We need a remote-controlled tracked robot with a water cannon, for works fire brigades at refineries, warehouses and tunnels. They want to fight the fire without sending a crew in beside it. Plan on 60 a year. It's a mid-priced machine: buyers compare quotes, but a breakdown at a fire costs us more than a dear part.

Two filled 80 mm hose lines (KD80 couplings) feed it from behind. With 8 bar at both inlets it must pass 30 L/s of water or foam solution, and the waterway must stand a 12 bar proof test. I want a 35 m throw, plus at least 25 m³/min of light foam for blanketing things close by. It should aim 80° to either side, and from 10° below level to 65° above. The operator needs a camera that can look from 1.8 m up. The tracks have to pull 4.2 kN continuously to drag the hoses, do 1 m/s, and drive up a 30° slope. Keep the belly 150 mm off the ground when it stands level. For gates and trailers, stay within 1 m wide, 2.3 m long and 1.6 m high when travelling, and under 800 kg.

It runs on a 48 V battery, two hours at an average of 1.5 kW, and the battery must come out without taking the cannon off. Electrics to IP67, please, because everything gets soaked. We have an ordinary fabrication and machine shop with a paint line, and the usual outside firms for castings, forgings, mouldings, gears, springs, heat treatment, plating and electronics.

---

**Staying upright behind the jet**

1. *Recoil.* For strength I take the whole 8 bar at the nozzle: 37 L/s at about 38 m/s, or 1,400 N. The cannon's elevation axis is 963 mm up, so a level jet tips it with 1,400 × 0.963 = 1,350 N m. Aimed 15° down, the push also lifts, which makes about 1,500. Sideways, the weight resists with 660 kg × 9.81 × 0.37 m = 2,400 N m. Sternward I estimate 1,950 N m.

2. *Hose pull.* The motors' peak torque is worth 8.4 kN at the tracks, but grip limits the pull. I take 6.7 kN, a little over the robot's weight. At the couplings, 490 mm up, that would make 3,280 N m and lift the nose. The hoses are therefore strapped to tow eyes 212 mm up, where it makes 1,420 N m.

3. *Layout.* The cannon stands forward, the camera mast behind it and to the left, and the inlets on the stern. A mast ahead of the cannon would stand in the stream. A central mast would bring its cables down on the straight water pipe, which runs 20 mm below the deck. The pipe is 70 × 3 mm stainless 304.

**A cannon that doesn't fight its own drives**

4. *Closed loop.* Water leaves the lower tee through two elbows of 74 mm bore and meets again in the upper tee. A single elbow would double the water speed and push the upper tee sideways with 0.8 MPa × 5,027 mm² = 4 kN. Here the two pushes balance, and circlips on the upper tee tie the two sides together.

5. *Jet line.* The jet's line crosses both the slew and the elevation axis, so recoil puts no torque on either drive.

6. *Worm drives.* Each axis has a 50:1 worm drive giving 290 N m at 6°/s. With a barrel of about 37 kg, centred some 0.36 m out, and 3 kg of water at the mouth, elevation needs 9.81 × (37 × 0.36 + 3 × 0.82) = 155 N m. The 4.1° lead angle locks itself, so neither axis has a brake.

7. *Slew bearings.* They are 58 mm apart. At 15° down the recoil's lever is 335 mm, so the moment puts 1,400 × 335 / 58 = 8.1 kN on each, and the push itself adds about 0.7 to the upper one. That one also takes the 4 kN with which the water lifts the neck. The 61916 size also leaves room for a 60 mm waterway.

**One feed, two kinds of foam**

8. *Main stream.* A 56 mm bore pipe feeds a ring nozzle of 1,055 mm². With an estimated 4.55 bar left there, it passes 0.88 × 1,055 mm² × 30.2 m/s = 28 L/s. Two fan turbines take about 2.5 L/s and four cooling sprays 0.3.

9. *Light foam.* Two fans blow through a net wetted by their own spray arms, whose reaction turns them. Electric fans would need two more sealed motors, cables across both swivels and battery energy.

**Tracks over rubble**

10. *Suspension.* Each side has four sprung arms. Rigid wheels would put the weight on whichever few touch. The springs carry 6 × 870 + 2 × 440 = 6,100 N, the sprung weight. Arms are S355 plate and tube on bronze bushes. The last arm is set back 55 mm against tipping on a climb.

11. *Drive.* A 3 kW motor with a 40:1 right-angle reducer gives each sprocket 350 N m rated, and its inverter holds the peak to 560. At 133.4 mm pitch radius, two give 700 / 0.1334 = 5.25 kN; 32:1 would give just 4.2, with nothing left for track losses. A 30° slope takes 660 × 9.81 × 0.5 = 3.2 kN. To hold there, each brake needs 3,240 × 0.1334 / 2 / 40 = 5.4 N m of its 23.

12. *Drive shaft.* At peak, 4.2 kN of track pull acts 50 mm outside the outer 6210 bearing, with 74 mm between bearings. The outer one takes 4.2 × 124 / 74 = 7.0 kN before track preload.

13. *Hull.* The sides are 8 mm S355 and the floor 6 mm S235, welded. Stop pins for the arms are tied to the axle bosses by 20 mm webs, to keep a hard landing from bending the sides; the landing load and the stress it causes have still to be worked out.

**Eye, battery and wiring**

14. *Mast.* A bought self-locking column lifts 690 mm with 500 N. The whole mast and camera are about 34 kg, or 334 N. The camera is about 3 kg with its centre 50 mm ahead of the tilt axis: 1.5 N m against 3.5 available. On a 30° slope pan needs about 1 N m and has 5.

15. *Battery.* Lifting it out through the deck would mean removing the cannon. It slides forward instead, through a 336 × 284 mm opening in the bulkhead. The box's lid is 330 mm wide and passes too.

16. *Cables.* Hull leads end in keyed plugs, with loops that let the deck rise 200 mm. The elevation motor's cable crosses the slew joint in a loose loop; the slew motor stands still and needs none. Two coiled cables run up inside the column to a slip ring.

**Making 60 a year**

- Hull, deck, boxes and covers: laser-cut steel, folded and welded. This volume doesn't repay press tools.
- Shafts, hubs and swivels: turned and milled. The bearing seats on the swivels' welded necks and tees are finished after welding.
- Elbows and inlet manifold: sand-cast A356, because their curved passages can't be bored. Their flanges taper for draft.
- Barrel: rolled and welded 304 sheet.
- Bought: tracks, motors, reducers, brakes, worm wheels, column, bearings, seals, battery, electronics, spray nozzles and hose couplings.

**Assembly and service**

1. Weld and paint the hull; fit motor drives, track drives and idlers.
2. Hang each track slack, add arms and rollers, then tension it.
3. Fit the empty battery box, stop button, water pipe and manifold.
4. Build mast and control box on the deck, plug in the hull's leads and lower it. Its bolt slots let the cannon's pedestal centre on the pipe before tightening.
5. Stack the cannon, bolt on the barrel and slide in the fairing.
6. Slide in the battery; close its lid, the bulkhead and the nose.

**Check against the brief**

- 30 L/s at 8 bar: 30.8 estimated without the slope shut-off valve, which may take 0.4 bar at most; to be tested.
- 12 bar proof: to be tested. The jet pipe sees 1.2 × 56 / 4 = 17 MPa.
- 35 m throw: about 40 m estimated; to be tested.
- 25 m³/min of light foam: about 30 estimated; to be tested.
- Aim: met, ±90° and −15° to +75°.
- Camera at 1.8 m: met, its axis rises to 2,038 mm.
- 4.2 kN pull: to be tested. The sprockets give 5.25 kN at their rating, which leaves 5.25 − 4.2 = 1.05 kN for track losses. It also needs a grip of 4.2 / 6.5 = 0.65. Whether the pull limits leave 4.2 kN while it shoots ahead must still be checked: the recoil's 1,350 N m and the hoses' 4,200 × 0.212 = 890 together exceed the 1,950 that holds the nose down.
- 1 m/s: 1.05 m/s at rated motor speed; to be tested on a low battery.
- 30° slope: the pull suffices, 5.25 kN against 3.2, but the ground must give a grip of tan 30° = 0.58. Tipping is estimated at 36°; to be tested.
- 150 mm belly clearance: met standing, 182 mm. At full bump it falls to about 132.
- Width 1 m: met, 903 mm over the pivot caps.
- Length 2.3 m: met, 2,075 mm with the barrel fully down.
- Height 1.6 m: met, 1,403 mm with mast down, camera level and barrel level.
- 800 kg: 660 kg estimated, and a fuller tally near 700 also passes; to be weighed.
- 48 V: met, with a 51.8 V pack.
- Two hours: 51.8 × 60 / 1,500 = 2.07 h when new, with almost no reserve; to be tested. Ageing or cold uses that up, so the capacity for a worn pack must be worked out and a larger pack chosen before release.
- Battery out with the cannon on: met, but nose, cover and lid must come off first.
- IP67: to be tested. The nose and mast are drained wet bays. The nose's units are sealed, but the column, pan motor and slip ring in the mast, and the cannon motors, gas sensor, isolator and charging socket outside, have no IP rating specified yet; IP67 versions must be selected.
- KD80 inlets: met.
- Remote control: not shown. The robot carries a data and video radio, but the operator's unit isn't in the model yet and must be chosen; reach in tunnels is to be tested.
- 60 a year at a middle price: processes suit the volume; not costed.

Open points, of which I accept only the camera's limited view:

- It may not shoot on steep ground. Across a 30° slope the weight resists with only about 700 N m. An inclinometer must close a slow motor valve in the water pipe and hold the tracks until it is shut, with the cooling sprays fed from upstream of it; the angle has to be worked out, and the valve costs some of the 30.8 L/s.
- A hose that snags can lift the nose: unstrapped even on level ground, and strapped on a 30° climb, where 2.6 kN × 0.212 m = 550 N m meets only about 350. The inverters must always limit the pull, and further until switches at the tow eyes show both straps hooked; the limits have to be worked out, slopes and recoil included.
- The camera looks down only 20°, because the mast cap is in its way.
- The track and cannon motors are flameproof types, but the camera's are not, and the robot as a whole isn't certified for explosive atmospheres. For refineries, every electric unit must suit the site's zone and the whole robot be certified, at more cost and weight.

The model below has none of these changes yet. Next:

1. Draw the inclinometer, valve, spray feed and strap switches, work out the cut-off angle and the pull limits, and redo the flow estimate; release waits for this.
2. Choose the larger battery pack, the IP67 versions and the operator's unit, and work out the landing load and its stress; release waits for this too.
3. Select the explosion-protected units and get the certificate; release to refineries waits for this too.

design.py (build123d, millimetres) builds the pieces and their assembly, and ends with product, the parts list, where each made piece names the folder of its shop programs. Part 1 of 5:

FILE: design.py
"""Tracked foam firefighting and reconnaissance robot. The nose points to -x; side -1 is the robot's left."""

import math
from collections import defaultdict
from contextlib import contextmanager
from functools import cache

from build123d import *


SIDES = (-1, 1)
X, Y, Z = Vector(1, 0, 0), Vector(0, 1, 0), Vector(0, 0, 1)
PITCHES = {3: 0.5, 4: 0.7, 5: 0.8, 6: 1, 8: 1.25, 10: 1.5, 12: 1.75, 16: 2}  # ISO 261 coarse
CLEAR = {3: 3.4, 4: 4.5, 5: 5.5, 6: 6.6, 8: 9, 10: 11, 12: 13.5, 16: 17.5}  # ISO 273 medium
SUNK, CLINCH = 2.24, {4: (5.4, 7.9), 5: (6.4, 8.7)}  # an ISO 10642 head, in diameters; the shank and body of a self-clinching nut
EDGE_BREAK = 0.3  # on cut edges that a hand meets; the programs make it, and it isn't drawn
GASKET, SQUEEZE = 2, 0.25  # a gasket as fitted; each face is drawn that far into its mate, so 2.5 mm sheet is squeezed by 20 %
BEARINGS = {"7004": (20, 42, 12, 27), "6005": (25, 47, 12, 32), "6205": (25, 52, 15, 33.6), "6210": (50, 90, 20, 62.8),
            "6804": (20, 32, 7, 23.8), "6805": (25, 37, 7, 28.8), "61916": (80, 110, 16, 93)}  # bore, outside, width, inner ring
SEAT = {size: d - 0.02 for size, (_, d, *_) in BEARINGS.items()}  # N7
SLIDING_SEAT = {size: d + 0.02 for size, (_, d, *_) in BEARINGS.items()}  # H7: a ring that no tool can bear on slides in, so that no press goes through the balls
SLIDING_SHAFT = {size: d - 0.02 for size, (d, *_) in BEARINGS.items()}  # g6


def ring(pcd, count, first=0):
    return [(pcd / 2 * math.cos(math.radians(first + 360 * k / count)), pcd / 2 * math.sin(math.radians(first + 360 * k / count))) for k in range(count)]


# Hull
HULL_HALF, SIDE_T, FLOOR_T = 230, 8, 6
INNER_HALF = HULL_HALF - SIDE_T
BOW, STERN, KEEL, LIP, GUNWALE = -603, 600, 186, 368, 534
FLOOR_LINE = [(BOW, LIP), (BOW, 300), (-440, KEEL), (520, KEEL), (STERN, 280), (STERN, GUNWALE)]
BULKHEAD_X, FRAME_T, FRAME_BAR = -343, 8, 30
FRAME_TOP = GUNWALE + FRAME_T
DECK, DECK_T, DECK_HALF, SKIRT = 550, 5, 242, 462
DECK_BOLTS = [(-324 + 151 * k, side * 211) for k in range(7) for side in SIDES if (k, side) != (5, -1)] + [(x, side * 70) for x in (-324, 582) for side in SIDES]
DECK_FLOAT = 3  # its bolts stand in slots, so that the deck settles where the pedestal meets the riser
TOW_EYE_AT, TOW_EYE_D = (592, 212), 26  # for hose straps, towing and lashing: 6.7 kN this low gives 1,420 N m, against 1,950 of the robot's weight
BILGE_VALVES, BILGE_PROBE_AT, NOSE_DRAINS = [(-20, 0), (470, 0)], (40, 0), [(-385, side * 150) for side in SIDES]
RAIL_Y, RAIL_T = 135, 12
RAIL_TOP = KEEL + FLOOR_T + RAIL_T
CROSS_X = -15
FAIRING_TOP, FAIRING_T, FAIRING_X, FAIRING_HALF = 575, 2, (-316, 128), 200
FAIRING_POSTS = [(x, side * y) for x, y in ((-285, 170), (95, 170), (-285, 25), (118, 25)) for side in SIDES]
FAIRING_SEAM, FAIRING_LIFT = 0.4, 25  # its halves lift off their posts and slide out from under the monitor, to bare the deck's bolts

# Nose
NOSE_X, NOSE_T, NOSE_HALF, NOSE_FOOT, NOSE_TOP = -600, 3, 186, 372, 520
HOOD_SLOPE, HOOD_HALF, HOOD_LENGTH, SHOULDER_ANGLE, SHOULDER = 9, 163, 258, 33, 76.4
HOOD = Plane((NOSE_X, 0, NOSE_TOP), X.rotate(Axis.Y, -HOOD_SLOPE), Z.rotate(Axis.Y, -HOOD_SLOPE))
HOOD_SCREWS = [(-520, 442), (-380, 464)]
NOSE_SCREWS = [(side * 172, 398) for side in SIDES]
HATCH_AT, HATCH = 92, (130, 180)
HATCH_SCREWS = [(HATCH_AT + u * 55, v * 80) for u in SIDES for v in SIDES]
LAMP_Y, LAMP_Z, EYE_SCREW_Y = 102, 484, 44
NOSE_GLANDS = {name: (205, 445 + 28 * k) for k, name in enumerate(("nose video", "nose", "lamps"))}  # on the bulkhead
SERVICE_AT, SERVICE_OPENING, SERVICE_BAR, SERVICE_T = (0, 364), (336, 284), 22, 4  # the way to the battery, the fuses and the contactor
SERVICE_SCREWS = [(SERVICE_AT[0] + u * (SERVICE_OPENING[0] + SERVICE_BAR) / 2, SERVICE_AT[1] + v * (SERVICE_OPENING[1] + SERVICE_BAR) / 2)
                  for u in (-1, -1 / 3, 1 / 3, 1) for v in (-1, -1 / 3, 1 / 3, 1) if 1 in (abs(u), abs(v))]
ISOLATOR_Z, SOCKET_Z = 378, 318  # on the stern

# Tracks and running gear; y is measured outward from the middle of the hull
TRACK_Y, TRACK_W, CARCASS, TREAD, LINK = 370, 160, 20, 16, 76.2
SPROCKET_AT, SPROCKET_TEETH, SPROCKET_T = (500, 345), 11, 20
SPROCKET_R = SPROCKET_TEETH * LINK / (2 * math.pi) - CARCASS / 2
IDLER_AT, IDLER_R = (-561, 355), 95
ROLLERS_AT, ROLLER_R = [(-65, 476), (150, 468)], 50
WHEEL_R, RIM_R, WHEEL_W, TYRE_W = 85, 73, 100, 25
WHEEL_Z = TREAD + CARCASS + WHEEL_R
ARM_LENGTH, ARM_ANGLE, ARM_TRAVEL = 265, 47, 14
FRONT_LENGTH, FRONT_ANGLE, FRONT_TRAVEL = 165, 115, 22
DROOP = 3  # degrees that an arm can drop from where the robot's weight sets it
ARM_END = (ARM_LENGTH * math.cos(math.radians(ARM_ANGLE)), -ARM_LENGTH * math.sin(math.radians(ARM_ANGLE)))
FRONT_END = (FRONT_LENGTH * math.cos(math.radians(FRONT_ANGLE)), -FRONT_LENGTH * math.sin(math.radians(FRONT_ANGLE)))
REAR_SETBACK = 55  # the last arm stands further back, so that the robot stays on its tracks as it climbs
PIVOTS = [(-411, WHEEL_Z - FRONT_END[1])] + [(-304 + 220 * k + back, WHEEL_Z - ARM_END[1]) for k, back in enumerate((0, 0, REAR_SETBACK))]
WHEELS_AT = [(x + (ARM_END if k else FRONT_END)[0], WHEEL_Z) for k, (x, z) in enumerate(PIVOTS)]
ARM_Y, ARM_T, ARM_HALF, CAP_Y, CAP_T = 423, 15, 35, 438, 10
RELIEF_AT, RELIEF_R, RELIEF_DEPTH = 112, 120, 8  # in an arm's lower edge: room for the hub ahead at full bump, while this arm hangs
BOSS_Y, TUBE_Y, TUBE_D, BUSH_D, PIVOT_D, SPIGOT_D, BUSH_FLANGE = 256, 264, 60, 46, 40, 35, 3
AXLE_END = CAP_Y - 0.5
BEARING_Y = (324, 401)  # inner faces of each wheel's two 6205 bearings
SECTOR_Y, STOP_R, STOP_D, STOP_ANGLE, STOP_COLLAR, BOSS_D = 268, 70, 30, -45, 40, 70
STOP_PLAY = 2  # on each flank of the stop pin's slot: only the slot's ends work
SPRING_DX, SPRING_Y, SPRING_D, SEAT_T, SHELF_T = 122, 385, 62, 5, 12
ROAD_WIRE, FRONT_WIRE = 9, 8
ROAD_SAG, FRONT_SAG = 20, 8  # of the springs as fitted: 870 and 440 N at the wheels, which is the sprung weight; both still press at full droop
OUTRIGGER, OUTRIGGER_Z, OUTRIGGER_Y = (80, 60, 5), 402, 420
SHELF_TOP = 220
SPRING_LENGTH = OUTRIGGER_Z - OUTRIGGER[1] / 2 - SHELF_TOP - 2 * SEAT_T
FRONT_SHELF_X = PIVOTS[0][0] + SHELF_T / 2
FRONT_SPRING_LENGTH = PIVOTS[1][0] + SPRING_DX - OUTRIGGER[0] / 2 - FRONT_SHELF_X - 2 * SEAT_T
SLIDER_T, PAD_T, SLIDER_END, SLIDER_Z, SLIDER_H, SLIDER_PLAY = 20, 15, -445, 358, 92, 0.3
SLIDER_BOLTS, GUIDE_X, GUIDE_H = [(-490, SLIDER_Z + side * 22) for side in SIDES], (-545, -450), 12
JACK_X, JACK_Y, JACK_Z = -420, 248, SLIDER_Z + 8

# Track drives
DRIVE_RATIO, MOTOR_Y, REDUCER, BELL_LENGTH, MOTOR_LENGTH = 40, 135, 160, 90, 220
DRIVE_PCD, BELL_PCD, MOTOR_PCD, BRAKE_PCD, COVER_PCD, SPROCKET_PCD = 135, 90, 145, 112, 102, 105
DRIVE_KEYS, DRIVE_KEY = [(17, 186), (18.5, 382)], (56, 14)  # floor and middle of each keyway; its length and width
HOUSING_END, DRIVE_BEARING_Y, DRIVE_FLOAT, HUB_Y, HUB_END = 330, (236, 310), 0.2, 330, 420

# Water pipe and inlets
SLEW_X = -85
PIPE_Z, PIPE_D, PIPE_WALL, PIPE_FLANGE_T, RISER_TOP = 490, 70, 3, 15, 534
SPIGOT_LENGTH, SPIGOT_RINGS, SPIGOT_DEPTH = 48, (34, 41), 24  # at each end of the pipe; the rear one seals outside the hull, in the manifold
MAIN_PIPE_LENGTH = STERN + SPIGOT_DEPTH - SPIGOT_LENGTH - SLEW_X
FLANGE_D, FLANGE_T, FLANGE_PCD = 148, 14, 130
INLET_Y, HEADER_X, HEADER_R, HEADER_D, INLET_X, INLET_LIFT = 125, 70, 56, 88, 152, 10
G3, G3_PITCH, NIPPLE_SEAT, NIPPLE_THREAD = 87.884, 25.4 / 11, (74, 10), (16, 38)  # ISO 228 G3 for the hose couplings
INLET_TURN = {-1: 0, 1: 120}  # each swivels all round
INLET_BOLTS = [(u * FLANGE_PCD / 2 * math.cos(math.radians(25)), v * FLANGE_PCD / 2 * math.sin(math.radians(25))) for u in SIDES for v in SIDES]
STOP_BOX_AT, STOP_GLAND_Z = (644, -192, 440), 465

# Monitor
DRUM_D, PEDESTAL_H, CASE_H, CASE_PCD = 180, 83, 63, 156
CASE_Z = DECK + PEDESTAL_H
CASE_SCREWS, DRUM_BOLTS, CASE_BORE, CASE_FOOT, DRUM_FOOT, PILOT = ring(CASE_PCD, 3, 30), ring(CASE_PCD, 6), 136, 13, 27, 3
WORM_MODULE, WORM_TEETH, WORM_D, WORM_OFFSET, WORM_Z, WORM_BOSS = 2.5, 50, 35, 80.2, 28, 74
WORM_HELIX = math.degrees(math.asin(WORM_MODULE / WORM_D))
WORM_LEAD = math.pi * WORM_MODULE / math.cos(math.radians(WORM_HELIX))
WORM_PITCH_R = WORM_TEETH * WORM_LEAD / (2 * math.pi)
WORM_SCREWS = [(u * 20, v * 20) for u in SIDES for v in SIDES]
WORM_SLOPE, WORM_CAP_T, WHEEL_HUB, WHEEL_FACE, WORM_SHIM = 15, 8, 42, 24, 1
WORM_HALF, WORM_END, WORM_FLAT, MOTOR_TANG, HANDWHEEL_SCREW = 25, -128, 5, 7, 7
WORM_SLOT = MOTOR_TANG + 0.2  # the gearmotor's tang slips in; this play is 0.03 degrees at the swivel
SWIVEL_D, SWIVEL_BORE, SWIVEL_SHOULDER = 80, 60, 90  # 61916 bearings
SWIVEL_SEAL, WORM_SEAL = (SWIVEL_SHOULDER, 100, 4), (12, 24, 7)  # shaft, bore and width of the lip seals that keep the weather out of the bearings and gear cases
SWIVEL_WEEP, PEDESTAL_WEEPS, PEDESTAL_WEEP_Z, TRUNNION_WEEP_Z = 5, (90, 330), 63, 4  # what passes an O-ring drains here, short of the bearing
SWIVEL_KEY, SWIVEL_KEY_FLOOR, KEY_TURNS = (40, 12), SWIVEL_D / 2 - 5, (0, 180)  # two low keys, as the shaft is a pressure wall: 50 MPa on the bronze at the rated torque
UPPER_KEY_TURNS = (90, 270)  # where a cutter passes the outlet's flange
SWIVEL_RUN, CLIP_GROOVE, REGISTER_D, RING_LIP, DOWEL_R = SWIVEL_D - 0.4, (76.5, 2.65), 116, 5, 63  # a spigot that turns in its seal, with 0.3 of play once both are hard anodised; DIN 471 groove; the elbow's pilot
SPRAY_Z, SPRAY_THREAD, SPRAY_ANGLES = 37.5, 14, (30, 150, 210, 330)  # four flat sprays of 0.08 l/s cool the deck, nose and tracks
TEE_Z, TEE_D, TEE_HALF, SOCKET_FLOOR = 785, 110, 126, 24
TEE_SPIGOT, LOWER_END, UPPER_END, UPPER_BODY, NECK_START = SWIVEL_D - 0.2, TEE_HALF + 17, TEE_HALF + 19, (-38, 44), 39 - PEDESTAL_H
LOOP_SPAN, LOOP_LEAN, ELBOW_D, ELBOW_BORE, ELBOW_R, ELBOW_NECK = 226, 38, 92, 74, 76, 36
ELBOW_SCREWS = [(u * FLANGE_PCD / 2 * math.cos(math.radians(60)), v * FLANGE_PCD / 2 * math.sin(math.radians(60))) for u in SIDES for v in SIDES]
LOOP_WAY = Z.rotate(Axis.Y, -LOOP_LEAN)
TRUNNION_AT = Vector(SLEW_X, 0, TEE_Z) + LOOP_WAY * LOOP_SPAN
CASE_Y, OUTLET_D, OUTLET_FLOOR, OUTLET_END = 102, 64, 30, 108
SEAT_H = TEE_HALF - CASE_Y
OUTLET_SCREWS = [(u * 21, v * 58) for u in SIDES for v in SIDES]
ELEVATION = 26
CABLE_POST_AT, CABLE_POST_H, SLEW_GLAND_AT = (-75, -160), 72, (80, 105)

# Barrel: z runs along the jet from the elevation axis, y is up
BARREL = Plane(TRUNNION_AT, -Y, (-X).rotate(Axis.Y, ELEVATION))
DUCT_W, DUCT_H, DUCT_R, DUCT_T, DUCT_UP = 590, 346, 162, 1.2, 74
DUCT_START, DUCT_END, BAND_START, MOUTH, BAND_SCREW_Z = 222, 680, 652, 791, 666
BAND_SCREWS = [(x, way) for x in (-80, 80) for way in SIDES]
MOUTH_RIM_D, REAR_RIM_D, RIM_WALL, NET_RING = 30, 20, 1, 14
NET_SLOT, NET_PITCH, NET_COLUMN, NET_BAR = 3, 4.5, 71, 3  # a film of foam solution bridges slots this narrow
FAN_X, FAN_D, SHROUD_D, FAN_PLATE_T, FAN_PLATES = 150, 258, 266, 2, (226, 320)
FAN_HUB_D, BLADE_ROOT, SPOKE_ROOT, BLADE_RELIEF = 106, 60, 42, 4
TURBINE_D, TURBINE_START, TURBINE_END, FEED_Z, FEED_D = 86, 90, 238, 138, 20
FEED_LENGTH = round(math.hypot(FAN_X, DUCT_UP) - 37 - TURBINE_D / 2 + 9.6, 1)
FAN_Z, FAN_T, FAN_SEAT, JET_PIPE_D, JET_PIPE_END = 262, 3, 21, 60, 655
JET_Z, JET_D, JET_START, JET_R, JET_BEND, JET_LEG, JET_THREAD = 338, 12, 11, 100, 24, 70, 9
JET_TURN, JET_LEAN = 125, Vector(0, 1, 1).normalized()  # each arm is bent past square, so that its spray closes in on the net
JET_WAY, HUB_NOSE = X.rotate(Axis((0, 0, 0), X.cross(JET_LEAN)), JET_TURN), (JET_Z + 14, JET_Z + 26)
SEAL_Z, WEEP_Z, FAN_BEARING_Z, CHAMBER_Z = 160, 171, (175, 215), 120
FAN_JOURNAL = 25.01  # k6, drawn with its mean interference in the bearings
HUB_HEX, SHAFT_HEX, SHAFT_HEX_DEPTH, SHAFT_BORE, KEY_PORT = 27, 12, 14, 12.1, 16  # a socket turns the jet hub while a hexagon key holds the shaft, through a plugged port behind it
GUARD_RINGS, GUARD_PITCH = 6, 10  # slots 8 wide keep fingers out of the fans
JET_PIPE_START, JET_PIPE_BORE = 164, JET_PIPE_D - 4  # it feeds the centre nozzle at full bore
THROAT, THROAT_Z, PATTERN_BORE = 40, DUCT_END + 24, 66  # the centre nozzle's throat, its lip, and the bore that turns the sheet of water into a straight stream
STEM_D, STEM_HEAD, STEM_LIFT, STEM_THREAD, STEM_HEX = 12, 45, 14, 8, 13  # the stem's 90 degree cone stands that lift off the lip: the ring gap passes 28 l/s of the robot's 30
STEM_RIM_Z = THROAT_Z + STEM_LIFT + (STEM_HEAD - THROAT) / 2
STEM_NOSE = (STEM_RIM_Z + 3, STEM_RIM_Z + 9)
STEM_SPIDER_Z, STEM_SPIDER_T, STEM_SPIDER_SEAT = JET_PIPE_END - 6, 10, 52
STEM_SHOULDER = STEM_SPIDER_Z + STEM_SPIDER_T
STEM_THREAD_Z = (STEM_SPIDER_Z - 1, STEM_SHOULDER - 2 * PITCHES[STEM_THREAD])
BEAD_D, BEAD_Z, DUCT_DRAIN, DUCT_DRAIN_AT = 6, 695, 10, (107, 330)
BEAD_GROW = DUCT_T + 0.2 + BEAD_D / 2

# Mast and camera
MAST_Y, MAST_FRONT, MAST_BACK, MAST_HALF, MAST_CHAMFER, MAST_T = -141, 318, 503, 85, 50, 2
MAST_FOOT, MAST_PLATE_T, MAST_HEAD = DECK, 10, 1171
LIFT_X, STROKE = 418, 690  # a three-section lifting column: raised, each section still lies 250 in the next
SECTIONS, COLUMN_BASE, COLUMN_TOP_T, LAND_H = [(130, 8), (114, 14), (100, 7)], MAST_FOOT + MAST_PLATE_T + 16, 12, 30  # side and corner radius
BASE_SCREWS, HEAD_SCREWS, CAP_SCREWS = ([(LIFT_X + u * half, v * half) for u in SIDES for v in SIDES] for half in (50, 58, 41))
MAST_BOLTS = [(x, side * 30) for x in (342, 490) for side in SIDES]
MAST_WAY_X, MAST_WAY, MAST_DRAIN = 387, (20, 66), 8  # the cables' way through the foot, and the channel by which the column breathes and drains
MAST_GLANDS = {name: (MAST_WAY_X, 22 * k) for k, name in zip((1, 0, -1), ("lift", "head", "mast video"))}
SHROUD_SCREWS, COVER_SCREW_Y, SILL_AT, SILL_SCREW = (400, 470), 18, (303, -115), 55
TIE_SCREW_X, TIE_Z = 490, [710 + 155 * k for k in range(3)]
SEAM_X, SEAM_KINK = (340, 330), (1040, 1090)
PAN_KEY, PAN_KEY_FLOOR, PAN_KEY_Z = (10, 5), 9.5, 1221
PAN_BEARING_Z, PAN_SEAL_Z, TILT_BEARING_Y, TILT_SEAL_Y, LIP_SEAL_T = (1228, 1238), 1246, (40, 49), 56.5, 4
SLIP_RING_D, SLIP_RING_LENGTH, ROTOR_D = 12.5, 30, 6.2
CAP_Z, CAP_TOP, GEAR_FLOOR = 1203, 1238, 1211
PAN_X, PAN_TEETH, PINION_TEETH, PINION_ANGLE, PAN_PCD, PAN_HEAD, YOKE_Z = 396, 66, 24, -29, 124, 1250, 1259
PINION_AT = Vector(PAN_X, 0) + X.rotate(Axis.Z, PINION_ANGLE) * (PAN_TEETH + PINION_TEETH) / 2
TILT_Z, YOKE_Y, YOKE_T, TRUNNION_PCD = 1348, 68, 5, 30
CAMERA, CAMERA_WALL, CAMERA_X, CAMERA_LID, CAMERA_SPIGOT = 110, 5, (-160, 48), 8, 10
SHAFT_FLAT, PINION_SCREW_Z, TRUNNION_SCREW_Y = 3, 14, 64.5  # set screws on the gearmotors' shafts
TILT_SCREWS = [(u * 24, v * 15) for u in SIDES for v in SIDES]
POST_AT, POST_H, POST_WASHER, AERIAL_AT = (230, -25), 227, 3, (433, 120)

# Battery box and control box (x from, x to, y from, y to, z from, z to)
BATTERY = Plane((0, 0, 0), Z, -X)  # the battery box opens toward the nose: its own x is up, and its z forward
BATTERY_BOX, CONTROL_BOX, BOX_T, RIM_W, RIM_T, LID_T = (242, 435, -145, 145, 68, 288), (182, 550, 54, 184, 432, DECK + 8), 3, 20, 8, 5
BATTERY_FOOT, BATTERY_TOP, BATTERY_BACK, BATTERY_FRONT = *BATTERY_BOX[:2], *BATTERY_BOX[4:]
BATTERY_MIDDLE, BATTERY_POSTS = (BATTERY_FOOT + BATTERY_TOP) / 2, [(x, side * 172) for x in (-250, -90) for side in SIDES]
PACK, PACK_SLIDE, PACK_PAD = (178, 279, 205), (200, 20, 2), (160, 60, 7)  # the pack slides in on strips, and the lid squeezes it between pads from 10 to 7, with 1.5 kN
PACK_BACK = BATTERY_BACK + BOX_T + PACK_PAD[2]
DOCK_Z, DOCK, DOCK_DEPTH, DOCK_PITCH = 300, (32, 84), 20, 24  # the blind-mate connector in the box's back wall
DOCK_SCREWS = [(u * 15, v * 52) for u in SIDES for v in SIDES]
INVERTER_X, INVERTER_BOLT = 130, 105
CONTACTOR_AT, BRANCH_AT, FUSE_AT, POWER_SCREW = (-215, -115), (-215, -5), (-215, 105), 34
BOARD_AT, BOARD, BOARD_T, STANDOFF_H = (285, 119), (150, 116), 1.6, 10
BOARD_HOLES = [(x, v * 53) for x in (-70, -8, 70) for v in SIDES]
BOARD_PLUGS = {"lift": (-68, -12), "head": (-68, 10), "elevation": (-48, -50), "drives": (4, -50), "stop": (19, -50), "supply": (54, -49), "gas": (68, 22), "bilge": (68, 37),
               "slew": (-48, 50), "coil": (2, 50), "lamps": (14, 50), "battery": (28, 50), "nose": (42, 50), "radio": (56, 50)}
CONVERTER_AT, RADIO_AT, MODULE_SCREW = (412, 119), (496, 119), 52
SOCKET_PITCH, SOCKET_FLANGE, SOCKET_INSIDE, PLUG_LENGTH = 25, 3, 12, 43
SOCKET_ROWS = [("stop", "battery", "drives", "bilge", "lamps"), ("feed", "slew", "coil", "nose video", "nose"), ("gas", "lift", "head", "mast video", "elevation")]
DECK_LANES, OVER_PIPE, DECK_RUN = dict(zip(SOCKET_ROWS[-1], (114, 104, 94, 66, 55))), 537, 505  # the leads that have both ends on the deck cross over the water pipe, and lift off with the deck
BOX_SOCKETS = {name: (69 + SOCKET_PITCH * column, 474 + SOCKET_PITCH * row) for row, names in enumerate(SOCKET_ROWS) for column, name in enumerate(names)}


# Sketches and features that many pieces use

def facing(origin, way, across=None):
    """A place whose z points that way."""
    way = Vector(way)
    return Location(Plane(origin, across or (Y if abs(way.X) > 0.99 else X), way))


def outward(side, at, y):
    """A place on one side of the hull at (x, z), with z pointing out."""
    return facing((at[0], side * y, at[1]), Y * side)


def outline(corners):
    """A face through corners (x, y), or (x, y, radius) where one is rounded."""
    face = Face(Wire.make_polygon([c[:2] for c in corners]))
    for corner in corners:
        if len(corner) > 2:
            face = face.fillet_2d(corner[2], [face.vertices().sort_by_distance(corner[:2])[0]])
    return face


def tangents(circles):
    """The straight runs of a band round circles (x, y, radius) that follow each other anticlockwise."""
    runs = []
    for (x0, y0, r0), (x1, y1, r1) in zip(circles, circles[1:] + circles[:1]):
        turn = math.atan2(y1 - y0, x1 - x0) - math.acos((r0 - r1) / math.hypot(x1 - x0, y1 - y0))
        out = Vector(math.cos(turn), math.sin(turn))
        runs.append((Vector(x0, y0) + out * r0, Vector(x1, y1) + out * r1))
    return runs


def band(circles):
    """The closed line round those circles."""
    runs, edges = tangents(circles), []
    for (a, b), (c, _) in zip(runs, runs[1:] + runs[:1]):
        edges += [Edge.make_line(a, b), Edge.make_tangent_arc(b, (b - a).normalized(), c)]
    return Wire(edges)


def half_section(outer, bore=(), start=0, edge=0.5):
    """The section of a turned piece about z. Steps are (diameter, z at its end), or (diameter, z, diameter at its end) for a cone; outside corners are chamfered."""
    def line(steps, way):
        corners, z = [], start
        for k, (d, end, *cone) in enumerate(steps):
            corners += [(d / 2, z), ((cone[0] if cone else d) / 2, end)]
            if 0 < k < len(steps) - 1 and d and all(way * (near[0] - d) > 0 and len(near) == 2 for near in (steps[k - 1], steps[k + 1])):
                sharp.update({(steps[k - 1][0] / 2, z), (steps[k + 1][0] / 2, end)})
            z = end
        return corners

    sharp = set()
    corners = line(outer, 1) + line(bore or [(0, outer[-1][1])], -1)[::-1]
    corners = [c for c, before in zip(corners, corners[-1:] + corners) if c != before]
    points = []
    for before, c, after in zip(corners[-1:] + corners, corners, corners[1:] + corners[:1]):
        a, b = Vector(before) - Vector(c), Vector(after) - Vector(c)
        square = b.normalized().cross(a.normalized()).Z > 0.99 and min(a.length, b.length) > 1.9 * edge
        points += [Vector(c) + a.normalized() * edge, Vector(c) + b.normalized() * edge] if edge and square and c[0] and c not in sharp else [Vector(c)]
    return Plane.XZ * Face(Wire.make_polygon(points))


def folded(corners, t, r):
    """The section of a sheet that is folded along corners, with its metal on the left."""
    points = [Vector(c) for c in corners]
    ways = [(b - a).normalized() for a, b in zip(points, points[1:])]
    lefts = [Z.cross(w) for w in ways]
    near, far = [], []
    for k, (p, m, n) in enumerate(zip(points, lefts[:1] + lefts, lefts + lefts[-1:])):
        q, turn = p + (m + n) * (t / (1 + m.dot(n))), m.cross(n).Z
        radii = [(), ()] if k in (0, len(ways)) else [(r + t,), (r,)][:: 1 if turn > 0 else -1]
        near.append((p.X, p.Y, *radii[0]))
        far.append((q.X, q.Y, *radii[1]))
    return outline(near + far[::-1])


def sheet(plane, corners, t):
    """A flat face of sheet that lies on the plane."""
    extrude(plane * outline(corners), t, dir=plane.z_dir)


def fold(plane, a, b, angle, t, r):
    """A bend along the edge a to b, toward the plane's normal if positive. Gives the plane of the flange, which lies left of that edge."""
    start = Plane(plane.from_local_coords(a), plane.from_local_coords(b) - plane.from_local_coords(a), plane.z_dir)
    hinge = Axis(start.from_local_coords((0, 0, t + r if angle > 0 else -r)), start.x_dir * math.copysign(1, angle))
    length = math.dist(a, b)
    revolve(start * Face(Wire.make_polygon([(0, 0, 0), (length, 0, 0), (length, 0, t), (0, 0, t)])), hinge, abs(angle))
    turned = lambda v: v.rotate(Axis((0, 0, 0), hinge.direction), abs(angle))
    return Plane(hinge.position + turned(start.origin - hinge.position), start.x_dir, turned(start.z_dir))


def holes(face, spots, d, depth, mouth=None, core=None):
    """Holes down from a plane or place. mouth: a countersink's diameter; core: (diameter, depth) of a narrower drilling below."""
    corners = [(0, 0), ((mouth or d) / 2, 0)] + ([(d / 2, (d - mouth) / 2)] if mouth else []) + [(d / 2, -depth)]
    corners += [(core[0] / 2, -depth), (core[0] / 2, -core[1]), (0, -core[1] - 0.3 * core[0])] if core else [(0, -depth)]
    tool = Solid.revolve(Plane.XZ * outline(corners), 360, Axis.Z)
    add([tool.moved(Location(face) * Pos(*spot)) if isinstance(face, Plane) else tool.moved(face * Pos(*spot)) for spot in spots], mode=Mode.SUBTRACT)


def tapped(face, spots, size, depth):
    """Blind tapped holes, drilled three pitches deeper."""
    holes(face, spots, size, depth, core=(round(size - PITCHES[size] + 0.001, 1), depth + 3 * PITCHES[size]))


def countersunk(face, spots, size, depth):
    holes(face, spots, CLEAR[size], depth, mouth=round(SUNK * size + 0.1, 1))


def block(x0, x1, y0, y1, z0, z1, r=0, mode=Mode.ADD):
    """A block between those bounds, with its upright edges rounded."""
    extrude(Plane.XY.offset(z0) * outline([(x, y, r)[: 3 if r else 2] for x, y in ((x0, y0), (x1, y0), (x1, y1), (x0, y1))]), z1 - z0, dir=Z, mode=mode)


def rod(place, d, length, mode=Mode.ADD):
    """A round bar from a place along its z."""
    add(Solid.make_cylinder(d / 2, length).moved(place), mode=mode)


def keyway(floor, z, length, width):
    """The floor of a DIN 6885 keyway, P9, that lies along z on the +x side."""
    return Plane((floor, 0, z), Z, X) * key_outline(length, width - 0.03)


def key_outline(length, width):
    return Face(band([(-(length - width) / 2, 0, width / 2), ((length - width) / 2, 0, width / 2)]))


def gear_outline(module, teeth, backlash, helix=0):
    """Involute teeth of 20 degrees, one of them on +x."""
    lean = math.cos(math.radians(helix))
    pitch, pressure = module * teeth / 2 / lean, math.atan(math.tan(math.radians(20)) / lean)
    base, root, tip = pitch * math.cos(pressure), pitch - 1.25 * module, pitch + module
    involute = lambda a: math.tan(a) - a
    half = lambda r: math.pi / 2 / teeth - backlash / 2 / pitch + involute(pressure) - involute(math.acos(min(base / r, 1)))
    polar = lambda r, a: (r * math.cos(a), r * math.sin(a))
    radii, edges = (root, pitch - 0.1 * module, tip), []
    for k in range(teeth):
        a, b = 2 * math.pi * k / teeth, 2 * math.pi * (k + 1) / teeth
        edges += [Edge.make_three_point_arc(*[polar(r, a - half(r)) for r in radii]), Edge.make_line(polar(tip, a - half(tip)), polar(tip, a + half(tip))),
                  Edge.make_three_point_arc(*[polar(r, a + half(r)) for r in radii[::-1]]), Edge.make_line(polar(root, a + half(root)), polar(root, b - half(root)))]
    return Face(Wire(edges))


def level(z):
    return Plane.XY.offset(z)


def under(z):
    """The plane at height z, seen from below: its y runs the other way."""
    return Plane((0, 0, z), X, -Z)


# Hull

def stop_pin_at(pivot):
    return pivot[0] + STOP_R * math.cos(math.radians(STOP_ANGLE)), pivot[1] + STOP_R * math.sin(math.radians(STOP_ANGLE))


@cache
def make_hull_side():
    proud = 4  # a land for the floor's fillet weld
    (eye_x, eye_z), ear = TOW_EYE_AT, 30
    with BuildPart() as part:
        with BuildSketch(Plane.XZ):
            add(outline([(BOW - proud, LIP + 2), (BOW - proud, 298, 10), (-441, KEEL - proud, 10), (eye_x + ear, KEEL - proud, ear), (eye_x + ear, eye_z + ear, 20), (STERN, 274, 20), (STERN, GUNWALE),
                         (BULKHEAD_X, GUNWALE), (BULKHEAD_X, 505), (-550, 472, 5), (-550, LIP + 2, 5)]))
            for spots, d in ((PIVOTS + ROLLERS_AT, 55.4), ([stop_pin_at(p) for p in PIVOTS], STOP_D + 0.4), ([SPROCKET_AT], 100.4), (SLIDER_BOLTS, CLEAR[12]), (HOOD_SCREWS, 6), ([TOW_EYE_AT], TOW_EYE_D)):
                with Locations(*spots):
                    Circle(d / 2, mode=Mode.SUBTRACT)
            with Locations(SPROCKET_AT), Locations(*ring(DRIVE_PCD, 6)):
                Circle(CLEAR[10] / 2, mode=Mode.SUBTRACT)
        extrude(amount=SIDE_T / 2, both=True)
    return part.part


@cache
def make_hull_floor():
    with BuildPart() as part:
        extrude(Plane.XZ * folded(FLOOR_LINE, FLOOR_T, 8), INNER_HALF, both=True)
        stern = facing((STERN, 0, PIPE_Z), X)
        holes(stern, [(0, 0)], PIPE_D + 0.4, FLOOR_T)
        holes(stern, INLET_BOLTS, CLEAR[8], FLOOR_T)
        holes(stern, [(STOP_BOX_AT[1], STOP_GLAND_Z - PIPE_Z)], 16, FLOOR_T)
        holes(stern, [(0, z - PIPE_Z) for z in (ISOLATOR_Z, SOCKET_Z)], 30, FLOOR_T)
        holes(level(KEEL + FLOOR_T), BILGE_VALVES, 30, FLOOR_T)
        holes(level(KEEL + FLOOR_T), NOSE_DRAINS, 16.5, FLOOR_T)
    return part.part


@cache
def make_bulkhead():
    with BuildPart() as part:
        with BuildSketch(Plane.YZ.offset(BULKHEAD_X)):
            with Locations((0, KEEL + FLOOR_T)):
                Rectangle(2 * INNER_HALF, GUNWALE - KEEL - FLOOR_T, align=(Align.CENTER, Align.MIN))
            with Locations(*NOSE_GLANDS.values()):
                Circle(8, mode=Mode.SUBTRACT)
            with Locations(SERVICE_AT):
                RectangleRounded(*SERVICE_OPENING, 12, mode=Mode.SUBTRACT)
            with Locations(*SERVICE_SCREWS):
                Circle(3, mode=Mode.SUBTRACT)
        extrude(amount=FLOOR_T)
    return part.part


def service_plate(x, t, window):
    with BuildPart() as part:
        with BuildSketch(Plane.YZ.offset(x)):
            with Locations(SERVICE_AT):
                RectangleRounded(*[side + 2 * SERVICE_BAR for side in SERVICE_OPENING], 12)
                if window:
                    RectangleRounded(*SERVICE_OPENING, 12, mode=Mode.SUBTRACT)
            with Locations(*SERVICE_SCREWS):
                Circle(CLEAR[6] / 2, mode=Mode.SUBTRACT)
        extrude(amount=t)
    return part.part


@cache
def make_service_gasket():
    return service_plate(BULKHEAD_X - GASKET - SQUEEZE, GASKET + 2 * SQUEEZE, True)


@cache
def make_service_cover():
    return service_plate(BULKHEAD_X - GASKET - SERVICE_T, SERVICE_T, False)


@cache
def make_slider_pad():  # backs the hull's side, and takes the tensioner's bolts
    with BuildPart() as part:
        with BuildSketch(Plane.XZ):
            add(outline([(x, z, 8) for x, z in ((-540, 315), (-410, 315), (-410, 425), (-540, 425))]))
            with Locations(*SLIDER_BOLTS):
                Circle(6, mode=Mode.SUBTRACT)
        extrude(amount=PAD_T / 2, both=True)
    return part.part


def deck_ring(z, t, half, bolt):
    with BuildPart() as part:
        block(BULKHEAD_X, STERN, -half, half, z, z + t, 2)
        block(BULKHEAD_X + FRAME_BAR, STERN - FRAME_BAR, FRAME_BAR - HULL_HALF, HULL_HALF - FRAME_BAR, z, z + t, 10, Mode.SUBTRACT)
        holes(level(z + t), DECK_BOLTS, bolt, t)
    return part.part


@cache
def make_deck_frame():
    return deck_ring(GUNWALE, FRAME_T, HULL_HALF - 3, 8)


@cache
def make_deck_gasket():  # 4 mm sheet, squeezed to 3
    return deck_ring(FRAME_TOP - 2 * SQUEEZE, DECK - DECK_T - FRAME_TOP + 4 * SQUEEZE, HULL_HALF - 4, CLEAR[8])


@cache
def make_floor_rail():
    with BuildPart() as part:
        block(-300, 270, -20, 20, 0, RAIL_T, 3)
        holes(level(RAIL_T), [(x, 0) for x in (INVERTER_X - INVERTER_BOLT, INVERTER_X + INVERTER_BOLT)], 8, RAIL_T)
    return part.part


@cache
def make_battery_post():  # holds the battery box clear of the bilge
    h = BATTERY_FOOT - KEEL - FLOOR_T
    with BuildPart() as part:
        revolve(half_section([(28, h)]), Axis.Z)
        tapped(level(h), [(0, 0)], 8, 16)
    return part.part


@cache
def make_cross_member():
    with BuildPart() as part:
        with BuildSketch(Plane.YZ.offset(CROSS_X)):
            with Locations((0, PIPE_Z - 10)):
                Rectangle(2 * INNER_HALF, 100, align=(Align.CENTER, Align.MAX))
            with Locations((0, PIPE_Z)):
                Circle(PIPE_D / 2 + 0.2, mode=Mode.SUBTRACT)
        extrude(amount=SIDE_T)
    return part.part


@cache
def make_nose_bar():
    with BuildPart() as part:
        sheet(Plane.YZ.offset(NOSE_X + NOSE_T), [(y, z, 3) for y, z in ((-184, 345), (184, 345), (184, 415), (-184, 415))], FLOOR_T)
        holes(facing((NOSE_X + NOSE_T + FLOOR_T, 0, 0), X), NOSE_SCREWS, 6, FLOOR_T)
    return part.part


@cache
def make_axle_boss():
    with BuildPart() as part:
        revolve(half_section([(55, HULL_HALF), (BOSS_D, BOSS_Y)], [(SPIGOT_D, BOSS_Y)], INNER_HALF - 4, 1), Axis.Z)
    return part.part


@cache
def make_stop_pin():
    with BuildPart() as part:
        revolve(half_section([(STOP_D, HULL_HALF), (STOP_COLLAR, BOSS_Y), (STOP_D, SECTOR_Y + 13)], (), INNER_HALF - 4, 1), Axis.Z)
    return part.part


@cache
def make_stop_web():  # ties a stop pin to its axle boss, so that a hard landing doesn't bend the hull's side
    half = 30
    with BuildPart() as part:
        with BuildSketch(level(HULL_HALF)):
            add(outline([(26, -half), (STOP_R + half + 2, -half, half - 2), (STOP_R + half + 2, half, half - 2), (26, half)]))
            Circle(BOSS_D / 2 + 0.2, mode=Mode.SUBTRACT)
            with Locations((STOP_R, 0)):
                Circle(STOP_COLLAR / 2 + 0.2, mode=Mode.SUBTRACT)
        extrude(amount=20)
    return part.part


@cache
def make_slider_guide():  # one above and one below the tensioner's slider
    with BuildPart() as part:
        block(*GUIDE_X, -GUIDE_H / 2, GUIDE_H / 2, HULL_HALF, HULL_HALF + PAD_T, 2)
    return part.part


@cache
def make_outrigger():
    w, h, wall = OUTRIGGER
    with BuildPart() as part:
        with BuildSketch(level(HULL_HALF)):
            RectangleRounded(w, h, 8)
            RectangleRounded(w - 2 * wall, h - 2 * wall, 8 - wall, mode=Mode.SUBTRACT)
        extrude(amount=OUTRIGGER_Y - HULL_HALF)
        for way, half in ((X, w / 2), (-X, w / 2), (Y, h / 2), (-Y, h / 2)):
            holes(facing(way * half + Z * SPRING_Y, way), [(0, 0)], 10, wall)
    return part.part


@cache
def make_tension_lug():
    with BuildPart() as part:
        block(-25, 25, HULL_HALF - JACK_Y, JACK_Y - HULL_HALF, 0, 20, 2)
        holes(level(20), [(0, 0)], 16, 20)
    return part.part


@cache
def make_stop_shelf():
    x, y, z = STOP_BOX_AT
    with BuildPart() as part:
        block(STERN, x + 38, y - 36, y + 36, z - FLOOR_T, z, 2)
        holes(level(z), [(x + u * 26, y + u * 26) for u in SIDES], 4, FLOOR_T)
    return part.part


@cache
def make_deck():
    x0, x1, y0, y1 = CONTROL_BOX[:4]
    with BuildPart() as part:
        extrude(Plane.YZ.offset(BULKHEAD_X) * folded([(DECK_HALF, SKIRT), (DECK_HALF, DECK), (-DECK_HALF, DECK), (-DECK_HALF, SKIRT)], DECK_T, 6), STERN - BULKHEAD_X, dir=X)
        for x, z in ROLLERS_AT:
            extrude(Plane.XZ * outline([(x - 44, SKIRT - 1), (x + 44, SKIRT - 1), (x + 44, z + 42, 30), (x - 44, z + 42, 30)]), DECK_HALF, both=True, mode=Mode.SUBTRACT)
        block(x0 - 0.2, x1 + 0.2, y0 - 0.2, y1 + 0.2, DECK - DECK_T, DECK, mode=Mode.SUBTRACT)
        with BuildSketch(level(DECK)), Locations(*DECK_BOLTS):
            SlotCenterToCenter(2 * DECK_FLOAT, CLEAR[8])
        extrude(amount=-DECK_T, mode=Mode.SUBTRACT)
        holes(level(DECK), [(SLEW_X + x, y) for x, y in DRUM_BOLTS], CLEAR[8], DECK_T)
        holes(level(DECK), [(x, MAST_Y + y) for x, y in MAST_GLANDS.values()], 12, DECK_T)
        holes(level(DECK), [(SLEW_X, 0)], PIPE_D + 2, DECK_T)
        holes(level(DECK), [CABLE_POST_AT], 28, DECK_T)
        holes(level(DECK), [POST_AT], 20.5, DECK_T)
        holes(level(DECK), [SLEW_GLAND_AT], 16, DECK_T)
        holes(level(DECK), [(x, MAST_Y + y) for x, y in MAST_BOLTS], CLEAR[8], DECK_T)
        holes(level(DECK), [(SILL_AT[0], SILL_AT[1] + side * SILL_SCREW) for side in SIDES], 5, DECK_T)
    return part.part


@cache
def make_deck_doubler():
    top = DECK - DECK_T
    with BuildPart() as part:
        block(SLEW_X - 130, SLEW_X + 130, -190, 190, top - FRAME_T, top, 15)
        holes(level(top), [(SLEW_X + x, y) for x, y in DRUM_BOLTS], 8, FRAME_T)
        holes(level(top), [(SLEW_X, 0)], PIPE_D + 2, FRAME_T)
        holes(level(top), [CABLE_POST_AT], 28, FRAME_T)
    return part.part


def fairing_posts(side):
    return [(x, y) for x, y in FAIRING_POSTS if y * side > 0]


def fairing_half(side, way_at, way_d, slot):
    """What rises through it from the deck passes along a slot as the half slides off."""
    (x0, x1), half, seam_y, flank, ear = FAIRING_X[::side], side * FAIRING_HALF, side * FAIRING_SEAM / 2, 31, 21
    top, corners = level(FAIRING_TOP - FAIRING_T), [(x0, seam_y), (x0, half), (x1, half), (x1, seam_y)]
    with BuildPart() as part:
        sheet(top, corners, FAIRING_T)
        for k, (a, b) in enumerate(zip(corners, corners[1:])):
            length = math.dist(a, b)
            sheet(fold(top, a, b, -45, FAIRING_T, 2), [(0, 0), (length, 0), (length + ear * (k < 2), flank), (-ear * (k > 0), flank)], FAIRING_T)
        for spots, d in (([(SLEW_X, 0)], 204), ([way_at], way_d), (fairing_posts(side), CLEAR[6])):
            holes(level(FAIRING_TOP), spots, d, FAIRING_T)
        block(way_at[0] - slot / 2, way_at[0] + slot / 2, *sorted((0, way_at[1])), FAIRING_TOP - FAIRING_T, FAIRING_TOP, mode=Mode.SUBTRACT)
    return part.part


@cache
def make_left_fairing():
    return fairing_half(-1, CABLE_POST_AT, 50, 50)


@cache
def make_right_fairing():
    return fairing_half(1, SLEW_GLAND_AT, 14, 9)


@cache
def make_fairing_post():
    h = FAIRING_TOP - FAIRING_T - DECK
    with BuildPart() as part:
        revolve(half_section([(18, h)], [(5, 8), (6, h)]), Axis.Z)
    return part.part


@cache
def make_cable_post():
    with BuildPart() as part:
        revolve(half_section([(48, CABLE_POST_H)], [(28, CABLE_POST_H - 20), (30.5, CABLE_POST_H - 14), (32, CABLE_POST_H)]), Axis.Z)
    return part.part

@cache
def make_hood():
    skirt, cut = 60, 35
    lean = math.tan(math.radians(HOOD_SLOPE))
    with BuildPart() as part:
        sheet(HOOD, [(0, 0), (HOOD_LENGTH, 0), (HOOD_LENGTH, HOOD_HALF), (0, HOOD_HALF)], NOSE_T)
        shoulder = fold(HOOD, (0, HOOD_HALF), (HOOD_LENGTH, HOOD_HALF), -SHOULDER_ANGLE, NOSE_T, 3)
        sheet(shoulder, [(0, 0), (HOOD_LENGTH, 0), (HOOD_LENGTH - 7, SHOULDER), (cut, SHOULDER), (-2.5, 28)], NOSE_T)
        length = HOOD_LENGTH - 7 - cut
        cheek = fold(shoulder, (cut, SHOULDER), (cut + length, SHOULDER), SHOULDER_ANGLE - 90, NOSE_T, 3)
        sheet(cheek, [(0, 0), (length, 0), (length - skirt * lean, skirt, 4), (-skirt * lean, skirt, 4)], NOSE_T)
        for k in range(3):
            extrude(cheek * Pos(length - 30 - 26 * k, 27) * Rot(0, 0, 90 + HOOD_SLOPE) * key_outline(26, 9), NOSE_T, dir=cheek.z_dir, mode=Mode.SUBTRACT)
        holes(facing((0, HULL_HALF + 5, 0), Y), [(x, -z) for x, z in HOOD_SCREWS], CLEAR[6], 5)
        mirror(about=Plane.XZ)
        with BuildSketch(HOOD), Locations((HATCH_AT, 0)):
            RectangleRounded(HATCH[0] - 40, HATCH[1] - 40, 8)
        extrude(amount=NOSE_T, mode=Mode.SUBTRACT)
        holes(HOOD.offset(NOSE_T), HATCH_SCREWS, CLINCH[4][0], NOSE_T)
    return part.part


@cache
def make_nose_plate():
    face, eaves, corner = Plane.YZ.offset(NOSE_X), NOSE_TOP - 17, 52
    with BuildPart() as part:
        sheet(face, [(0, NOSE_FOOT), (NOSE_HALF, NOSE_FOOT), (NOSE_HALF, eaves), (HOOD_HALF, NOSE_TOP), (0, NOSE_TOP)], NOSE_T)
        facet = fold(face, (NOSE_HALF, eaves), (NOSE_HALF, NOSE_FOOT), 45, NOSE_T, 3)
        sheet(facet, [(0, 0), (eaves - NOSE_FOOT, 0), (eaves - NOSE_FOOT, corner), (18.5, corner)], NOSE_T)
        for spot, d in (((LAMP_Y, LAMP_Z), 36.5), (NOSE_SCREWS[1], CLEAR[6]), ((EYE_SCREW_Y, LAMP_Z), CLEAR[4])):
            holes(face.offset(NOSE_T), [spot], d, NOSE_T)
        mirror(about=Plane.XZ)
        with BuildSketch(face), Locations((0, LAMP_Z)):
            RectangleRounded(72, 38, 8)
        extrude(amount=NOSE_T, mode=Mode.SUBTRACT)
    return part.part


@cache
def make_nose_hatch():
    with BuildPart() as part:
        with BuildSketch(), Locations((HATCH_AT, 0)):
            RectangleRounded(*HATCH, 4)
        extrude(amount=2)
        holes(level(2), HATCH_SCREWS, CLEAR[4], 2)
    return part.part


# Battery box and control box: a folded trough, two ends and a rim, welded; a gasket and a lid

def rim_screws(box):
    x0, x1, y0, y1 = box[:4]
    xs, ys = (x0 - 11, x1 + 11), (y0 - 11, y1 + 11)
    along = lambda ends: [ends[0] + (ends[1] - ends[0]) * k / (n := math.ceil((ends[1] - ends[0]) / 160)) for k in range(math.ceil((ends[1] - ends[0]) / 160) + 1)]
    return [(x, y) for x in along(xs) for y in ys] + [(x, y) for x in xs for y in along(ys)[1:-1]]


def trough(box, openings, end=BOX_T):
    x0, x1, y0, y1, z0, z1 = box
    with BuildPart() as part:
        extrude(Plane.YZ.offset(x0 + end) * folded([(y0, z1), (y0, z0), (y1, z0), (y1, z1)], BOX_T, 3), x1 - x0 - 2 * end, dir=X)
        for spots, d in openings:
            holes(level(z0 + BOX_T), spots, d, BOX_T)
    return part.part


def box_end(box, sockets=()):
    _, _, y0, y1, z0, z1 = box
    with BuildPart() as part:
        sheet(Plane.YZ, [(y0, z0, 6), (y1, z0, 6), (y1, z1), (y0, z1)], BOX_T)
        if sockets:
            holes(Plane.YZ.offset(BOX_T), sockets, 16.5, BOX_T)
    return part.part


def box_plate(box, z, t, bolt, window=None, openings=()):
    x0, x1, y0, y1 = box[:4]
    with BuildPart() as part:
        block(x0 - RIM_W, x1 + RIM_W, y0 - RIM_W, y1 + RIM_W, z, z + t, 8)
        if window is not None:
            block(x0 - window, x1 + window, y0 - window, y1 + window, z, z + t, mode=Mode.SUBTRACT)
        for spots, d in ((rim_screws(box), bolt), *openings):
            holes(level(z + t), spots, d, t)
    return part.part


@cache
def make_battery_trough():
    with BuildPart() as part:
        add(trough(BATTERY_BOX, [([(DOCK_Z + x, y) for x, y in DOCK_SCREWS], CLINCH[4][0])], LID_T))
        with BuildSketch(level(BATTERY_BACK)), Locations((DOCK_Z, 0)):
            RectangleRounded(*[side + 1 for side in DOCK], 6)
        extrude(amount=BOX_T, mode=Mode.SUBTRACT)
    return part.part


@cache
def make_battery_floor():
    half, ear = BATTERY_BOX[3], BATTERY_POSTS[1][1] + 14
    right = [(-BATTERY_BACK, ear, 8), (BATTERY_POSTS[0][0] - 18, ear, 8), (BATTERY_POSTS[0][0] - 18, half, 4), (-BATTERY_FRONT, half)]
    with BuildPart() as part:
        sheet(level(BATTERY_FOOT), right + [(x, -y, *r) for x, y, *r in right[::-1]], LID_T)
        holes(level(BATTERY_FOOT + LID_T), BATTERY_POSTS, CLEAR[8], LID_T)
    return part.part


@cache
def make_battery_roof():
    half = BATTERY_BOX[3]
    with BuildPart() as part:
        sheet(level(BATTERY_TOP - LID_T), [(-BATTERY_BACK, -half, 6), (-BATTERY_BACK, half, 6), (-BATTERY_FRONT, half), (-BATTERY_FRONT, -half)], LID_T)
        holes(level(BATTERY_TOP), [(x + u * POWER_SCREW, y) for x, y in (CONTACTOR_AT, BRANCH_AT, FUSE_AT) for u in SIDES], 5, LID_T)
    return part.part


@cache
def make_battery_rim():
    return box_plate(BATTERY_BOX, BATTERY_FRONT - RIM_T, RIM_T, 6, 0.1)


@cache
def make_battery_gasket():
    return box_plate(BATTERY_BOX, BATTERY_FRONT - SQUEEZE, GASKET + 2 * SQUEEZE, CLEAR[6], -BOX_T)


@cache
def make_battery_lid():
    return box_plate(BATTERY_BOX, BATTERY_FRONT + GASKET, LID_T, CLEAR[6], openings=[([(BATTERY_MIDDLE, 0)], 32)])


@cache
def make_control_trough():
    modules = [(x, y + v * MODULE_SCREW) for x, y in (CONVERTER_AT, RADIO_AT) for v in SIDES]
    return trough(CONTROL_BOX, [([(BOARD_AT[0] + x, BOARD_AT[1] + y) for x, y in BOARD_HOLES], 3), (modules, CLINCH[4][0])])


@cache
def make_control_front():
    return box_end(CONTROL_BOX, BOX_SOCKETS.values())


@cache
def make_control_back():
    return box_end(CONTROL_BOX)


@cache
def make_control_rim():
    return box_plate(CONTROL_BOX, DECK, RIM_T, 6, 0.1)


@cache
def make_control_gasket():
    return box_plate(CONTROL_BOX, CONTROL_BOX[5] - SQUEEZE, GASKET + 2 * SQUEEZE, CLEAR[6], -BOX_T)


@cache
def make_control_lid():
    return box_plate(CONTROL_BOX, CONTROL_BOX[5] + GASKET, LID_T, CLEAR[6], openings=[([AERIAL_AT], 16)])


@cache
def make_control_board():
    with BuildPart() as part:
        Box(*BOARD, BOARD_T, align=(Align.CENTER, Align.CENTER, Align.MIN))
        holes(level(BOARD_T), BOARD_HOLES, 3.2, BOARD_T)
    return part.part


# Running gear: turned pieces stand along z at their distance from the middle of the hull

@cache
def make_pivot_shaft():
    end = CAP_Y + BUSH_FLANGE + 0.3
    with BuildPart() as part:
        revolve(half_section([(SPIGOT_D - 0.05, BOSS_Y), (50, TUBE_Y - BUSH_FLANGE), (PIVOT_D - 0.06, end)], (), INNER_HALF - 3, 1), Axis.Z)
        tapped(under(INNER_HALF - 3), [(0, 0)], 16, 32)
        tapped(level(end), [(0, 0)], 12, 24)
    return part.part


@cache
def make_axle_washer():
    with BuildPart() as part:
        revolve(half_section([(54, 6)], [(CLEAR[16], 6)]), Axis.Z)
    return part.part


@cache
def make_pivot_tube():
    with BuildPart() as part:
        revolve(half_section([(TUBE_D, CAP_Y)], [(BUSH_D, CAP_Y)], TUBE_Y), Axis.Z)
    return part.part


@cache
def make_pivot_bush():  # its bore closes by 0.07 as it is pressed in
    with BuildPart() as part:
        revolve(half_section([(BUSH_D + 0.08, 0), (54, BUSH_FLANGE)], [(PIVOT_D + 0.1, BUSH_FLANGE)], -32), Axis.Z)
    return part.part


def swing_arm(end, relieved=False):
    along = Vector(end).normalized()
    with BuildPart() as part:
        with BuildSketch(Plane.XZ):
            add(Face(band([(0, 0, ARM_HALF), (*end, ARM_HALF)])))
            if relieved:
                with Locations(along * RELIEF_AT + along.cross(Z) * (ARM_HALF - RELIEF_DEPTH + RELIEF_R)):
                    Circle(RELIEF_R, mode=Mode.SUBTRACT)
            Circle(47)
            with Locations(end):
                Circle(59)
                Circle(25 / 2, mode=Mode.SUBTRACT)
            Circle(TUBE_D / 2 + 0.2, mode=Mode.SUBTRACT)
        extrude(amount=ARM_T / 2, both=True)
    return part.part


@cache
def make_swing_arm():
    return swing_arm(ARM_END, relieved=True)


@cache
def make_front_arm():
    return swing_arm(FRONT_END)


@cache
def make_spring_lever():
    top = OUTRIGGER_Z - PIVOTS[0][1] + 36
    with BuildPart() as part:
        with BuildSketch(Plane.XZ):
            add(Face(band([(0, 0, 44), (0, top - 18, 18)])))
            Circle(TUBE_D / 2 + 0.2, mode=Mode.SUBTRACT)
        extrude(amount=SHELF_T / 2, both=True)
    return part.part


@cache
def make_spring_shelf():
    with BuildPart() as part:
        block(-30, 30, SPRING_Y - ARM_Y, ARM_Y - SPRING_Y, -SHELF_T, 0, 2)
        holes(level(0), [(0, 0)], 10, SHELF_T)
    return part.part


def stop_sector(travel):
    """The stop pin meets one end of the slot at full droop, and the other at full bump."""
    short = math.degrees((STOP_PLAY - 0.2) / STOP_R)
    first, last = (angle - short * way for angle, way in zip(sorted((STOP_ANGLE - math.copysign(DROOP, travel), STOP_ANGLE + travel)), SIDES))
    with BuildPart() as part:
        with BuildSketch(Plane.XZ):
            add(Face(band([(0, 0, 42)] + [(*ring(2 * STOP_R, 1, a)[0], STOP_D + STOP_PLAY) for a in (first, last)])))
            Circle(TUBE_D / 2 + 0.2, mode=Mode.SUBTRACT)
            SlotArc(Edge.make_circle(STOP_R, start_angle=first, end_angle=last), STOP_D + 2 * STOP_PLAY, mode=Mode.SUBTRACT)
        extrude(amount=5, both=True)
    return part.part


@cache
def make_stop_sector():
    return stop_sector(-ARM_TRAVEL)


@cache
def make_front_stop_sector():
    return stop_sector(FRONT_TRAVEL)


@cache
def make_spring_seat():
    with BuildPart() as part:
        revolve(half_section([(9.8, 0), (SPRING_D, SEAT_T), (39, SEAT_T + 8, 33)], (), -4), Axis.Z)
    return part.part


def coil(length, wire):  # the room that the coils take as fitted
    with BuildPart() as part:
        revolve(half_section([(SPRING_D, length)], [(SPRING_D - 2 * wire, length)], edge=0), Axis.Z)
    return part.part


@cache
def make_road_spring():
    return coil(SPRING_LENGTH, ROAD_WIRE)


@cache
def make_front_spring():
    return coil(FRONT_SPRING_LENGTH, FRONT_WIRE)


@cache
def make_wheel_axle():  # DIN 471 groove and 6205 seats
    (inner, outer), seat = BEARING_Y, SLIDING_SHAFT["6205"]
    with BuildPart() as part:
        revolve(half_section([(seat, inner - 1.3), (23.9, inner), (seat, outer + 15), (32, ARM_Y), (seat, AXLE_END)], (), inner - 5), Axis.Z)
        tapped(level(AXLE_END), [(0, 0)], 12, 24)
    return part.part


@cache
def make_roller_axle():
    with BuildPart() as part:
        revolve(half_section([(SPIGOT_D - 0.05, BOSS_Y), (45, BOSS_Y + 6), (38, BEARING_Y[0] - 8), (32, BEARING_Y[0]), (SLIDING_SHAFT["6205"], AXLE_END)], (), INNER_HALF - 3), Axis.Z)
        tapped(under(INNER_HALF - 3), [(0, 0)], 16, 32)
        tapped(level(AXLE_END), [(0, 0)], 12, 24)
    return part.part


@cache
def make_idler_axle():
    with BuildPart() as part:
        revolve(half_section([(40, HULL_HALF + SLIDER_T), (48, BEARING_Y[0] - 8), (32, BEARING_Y[0]), (SLIDING_SHAFT["6205"], AXLE_END)], (), HULL_HALF + 4), Axis.Z)
        tapped(level(AXLE_END), [(0, 0)], 12, 24)
    return part.part


@cache
def make_idler_slider():  # 40 mm of travel to tension the track
    low, high = (SLIDER_Z + side * SLIDER_H / 2 for side in SIDES)
    with BuildPart() as part:
        with BuildSketch(Plane.XZ):
            add(outline([(IDLER_AT[0] - 37, low, 25), (SLIDER_END, low, 5), (SLIDER_END, high, 5), (IDLER_AT[0] - 37, high, 40)]))
            with Locations(IDLER_AT):
                Circle(20.2, mode=Mode.SUBTRACT)
            with Locations(*[(x, z) for x, z in SLIDER_BOLTS]):
                SlotCenterToCenter(40, 14.5, mode=Mode.SUBTRACT)
        extrude(amount=SLIDER_T / 2, both=True)
    return part.part


@cache
def make_axle_spacer():
    with BuildPart() as part:
        revolve(half_section([(32, CAP_Y)], [(25.2, CAP_Y)], BEARING_Y[1] + 15), Axis.Z)
    return part.part


@cache
def make_bearing_sleeve():  # carries a push or a clamp from one inner ring to the other, past the balls
    with BuildPart() as part:
        revolve(half_section([(32, BEARING_Y[1])], [(25.2, BEARING_Y[1])], BEARING_Y[0] + 15), Axis.Z)
    return part.part


def twin_wheel(rim, waist):
    """Two rims that run either side of the track's horns, with a 6205 seat in each."""
    start, end = TRACK_Y - WHEEL_W / 2, TRACK_Y + WHEEL_W / 2
    with BuildPart() as part:
        revolve(half_section([(rim, start + TYRE_W), (waist, end - TYRE_W), (rim, end)], [(SEAT["6205"], BEARING_Y[0] + 15), (44, BEARING_Y[1]), (SEAT["6205"], end)], start, 1), Axis.Z)
    return part.part


@cache
def make_wheel():
    return twin_wheel(2 * RIM_R, 76)


@cache
def make_roller():
    return twin_wheel(2 * ROLLER_R, 58)


def tyre(radius):
    with BuildPart() as part:
        revolve(half_section([(2 * radius, TYRE_W / 2)], [(2 * RIM_R, TYRE_W / 2)], -TYRE_W / 2, 1), Axis.Z)
    return part.part


@cache
def make_wheel_tyre():
    return tyre(WHEEL_R)


@cache
def make_idler_tyre():
    return tyre(IDLER_R)
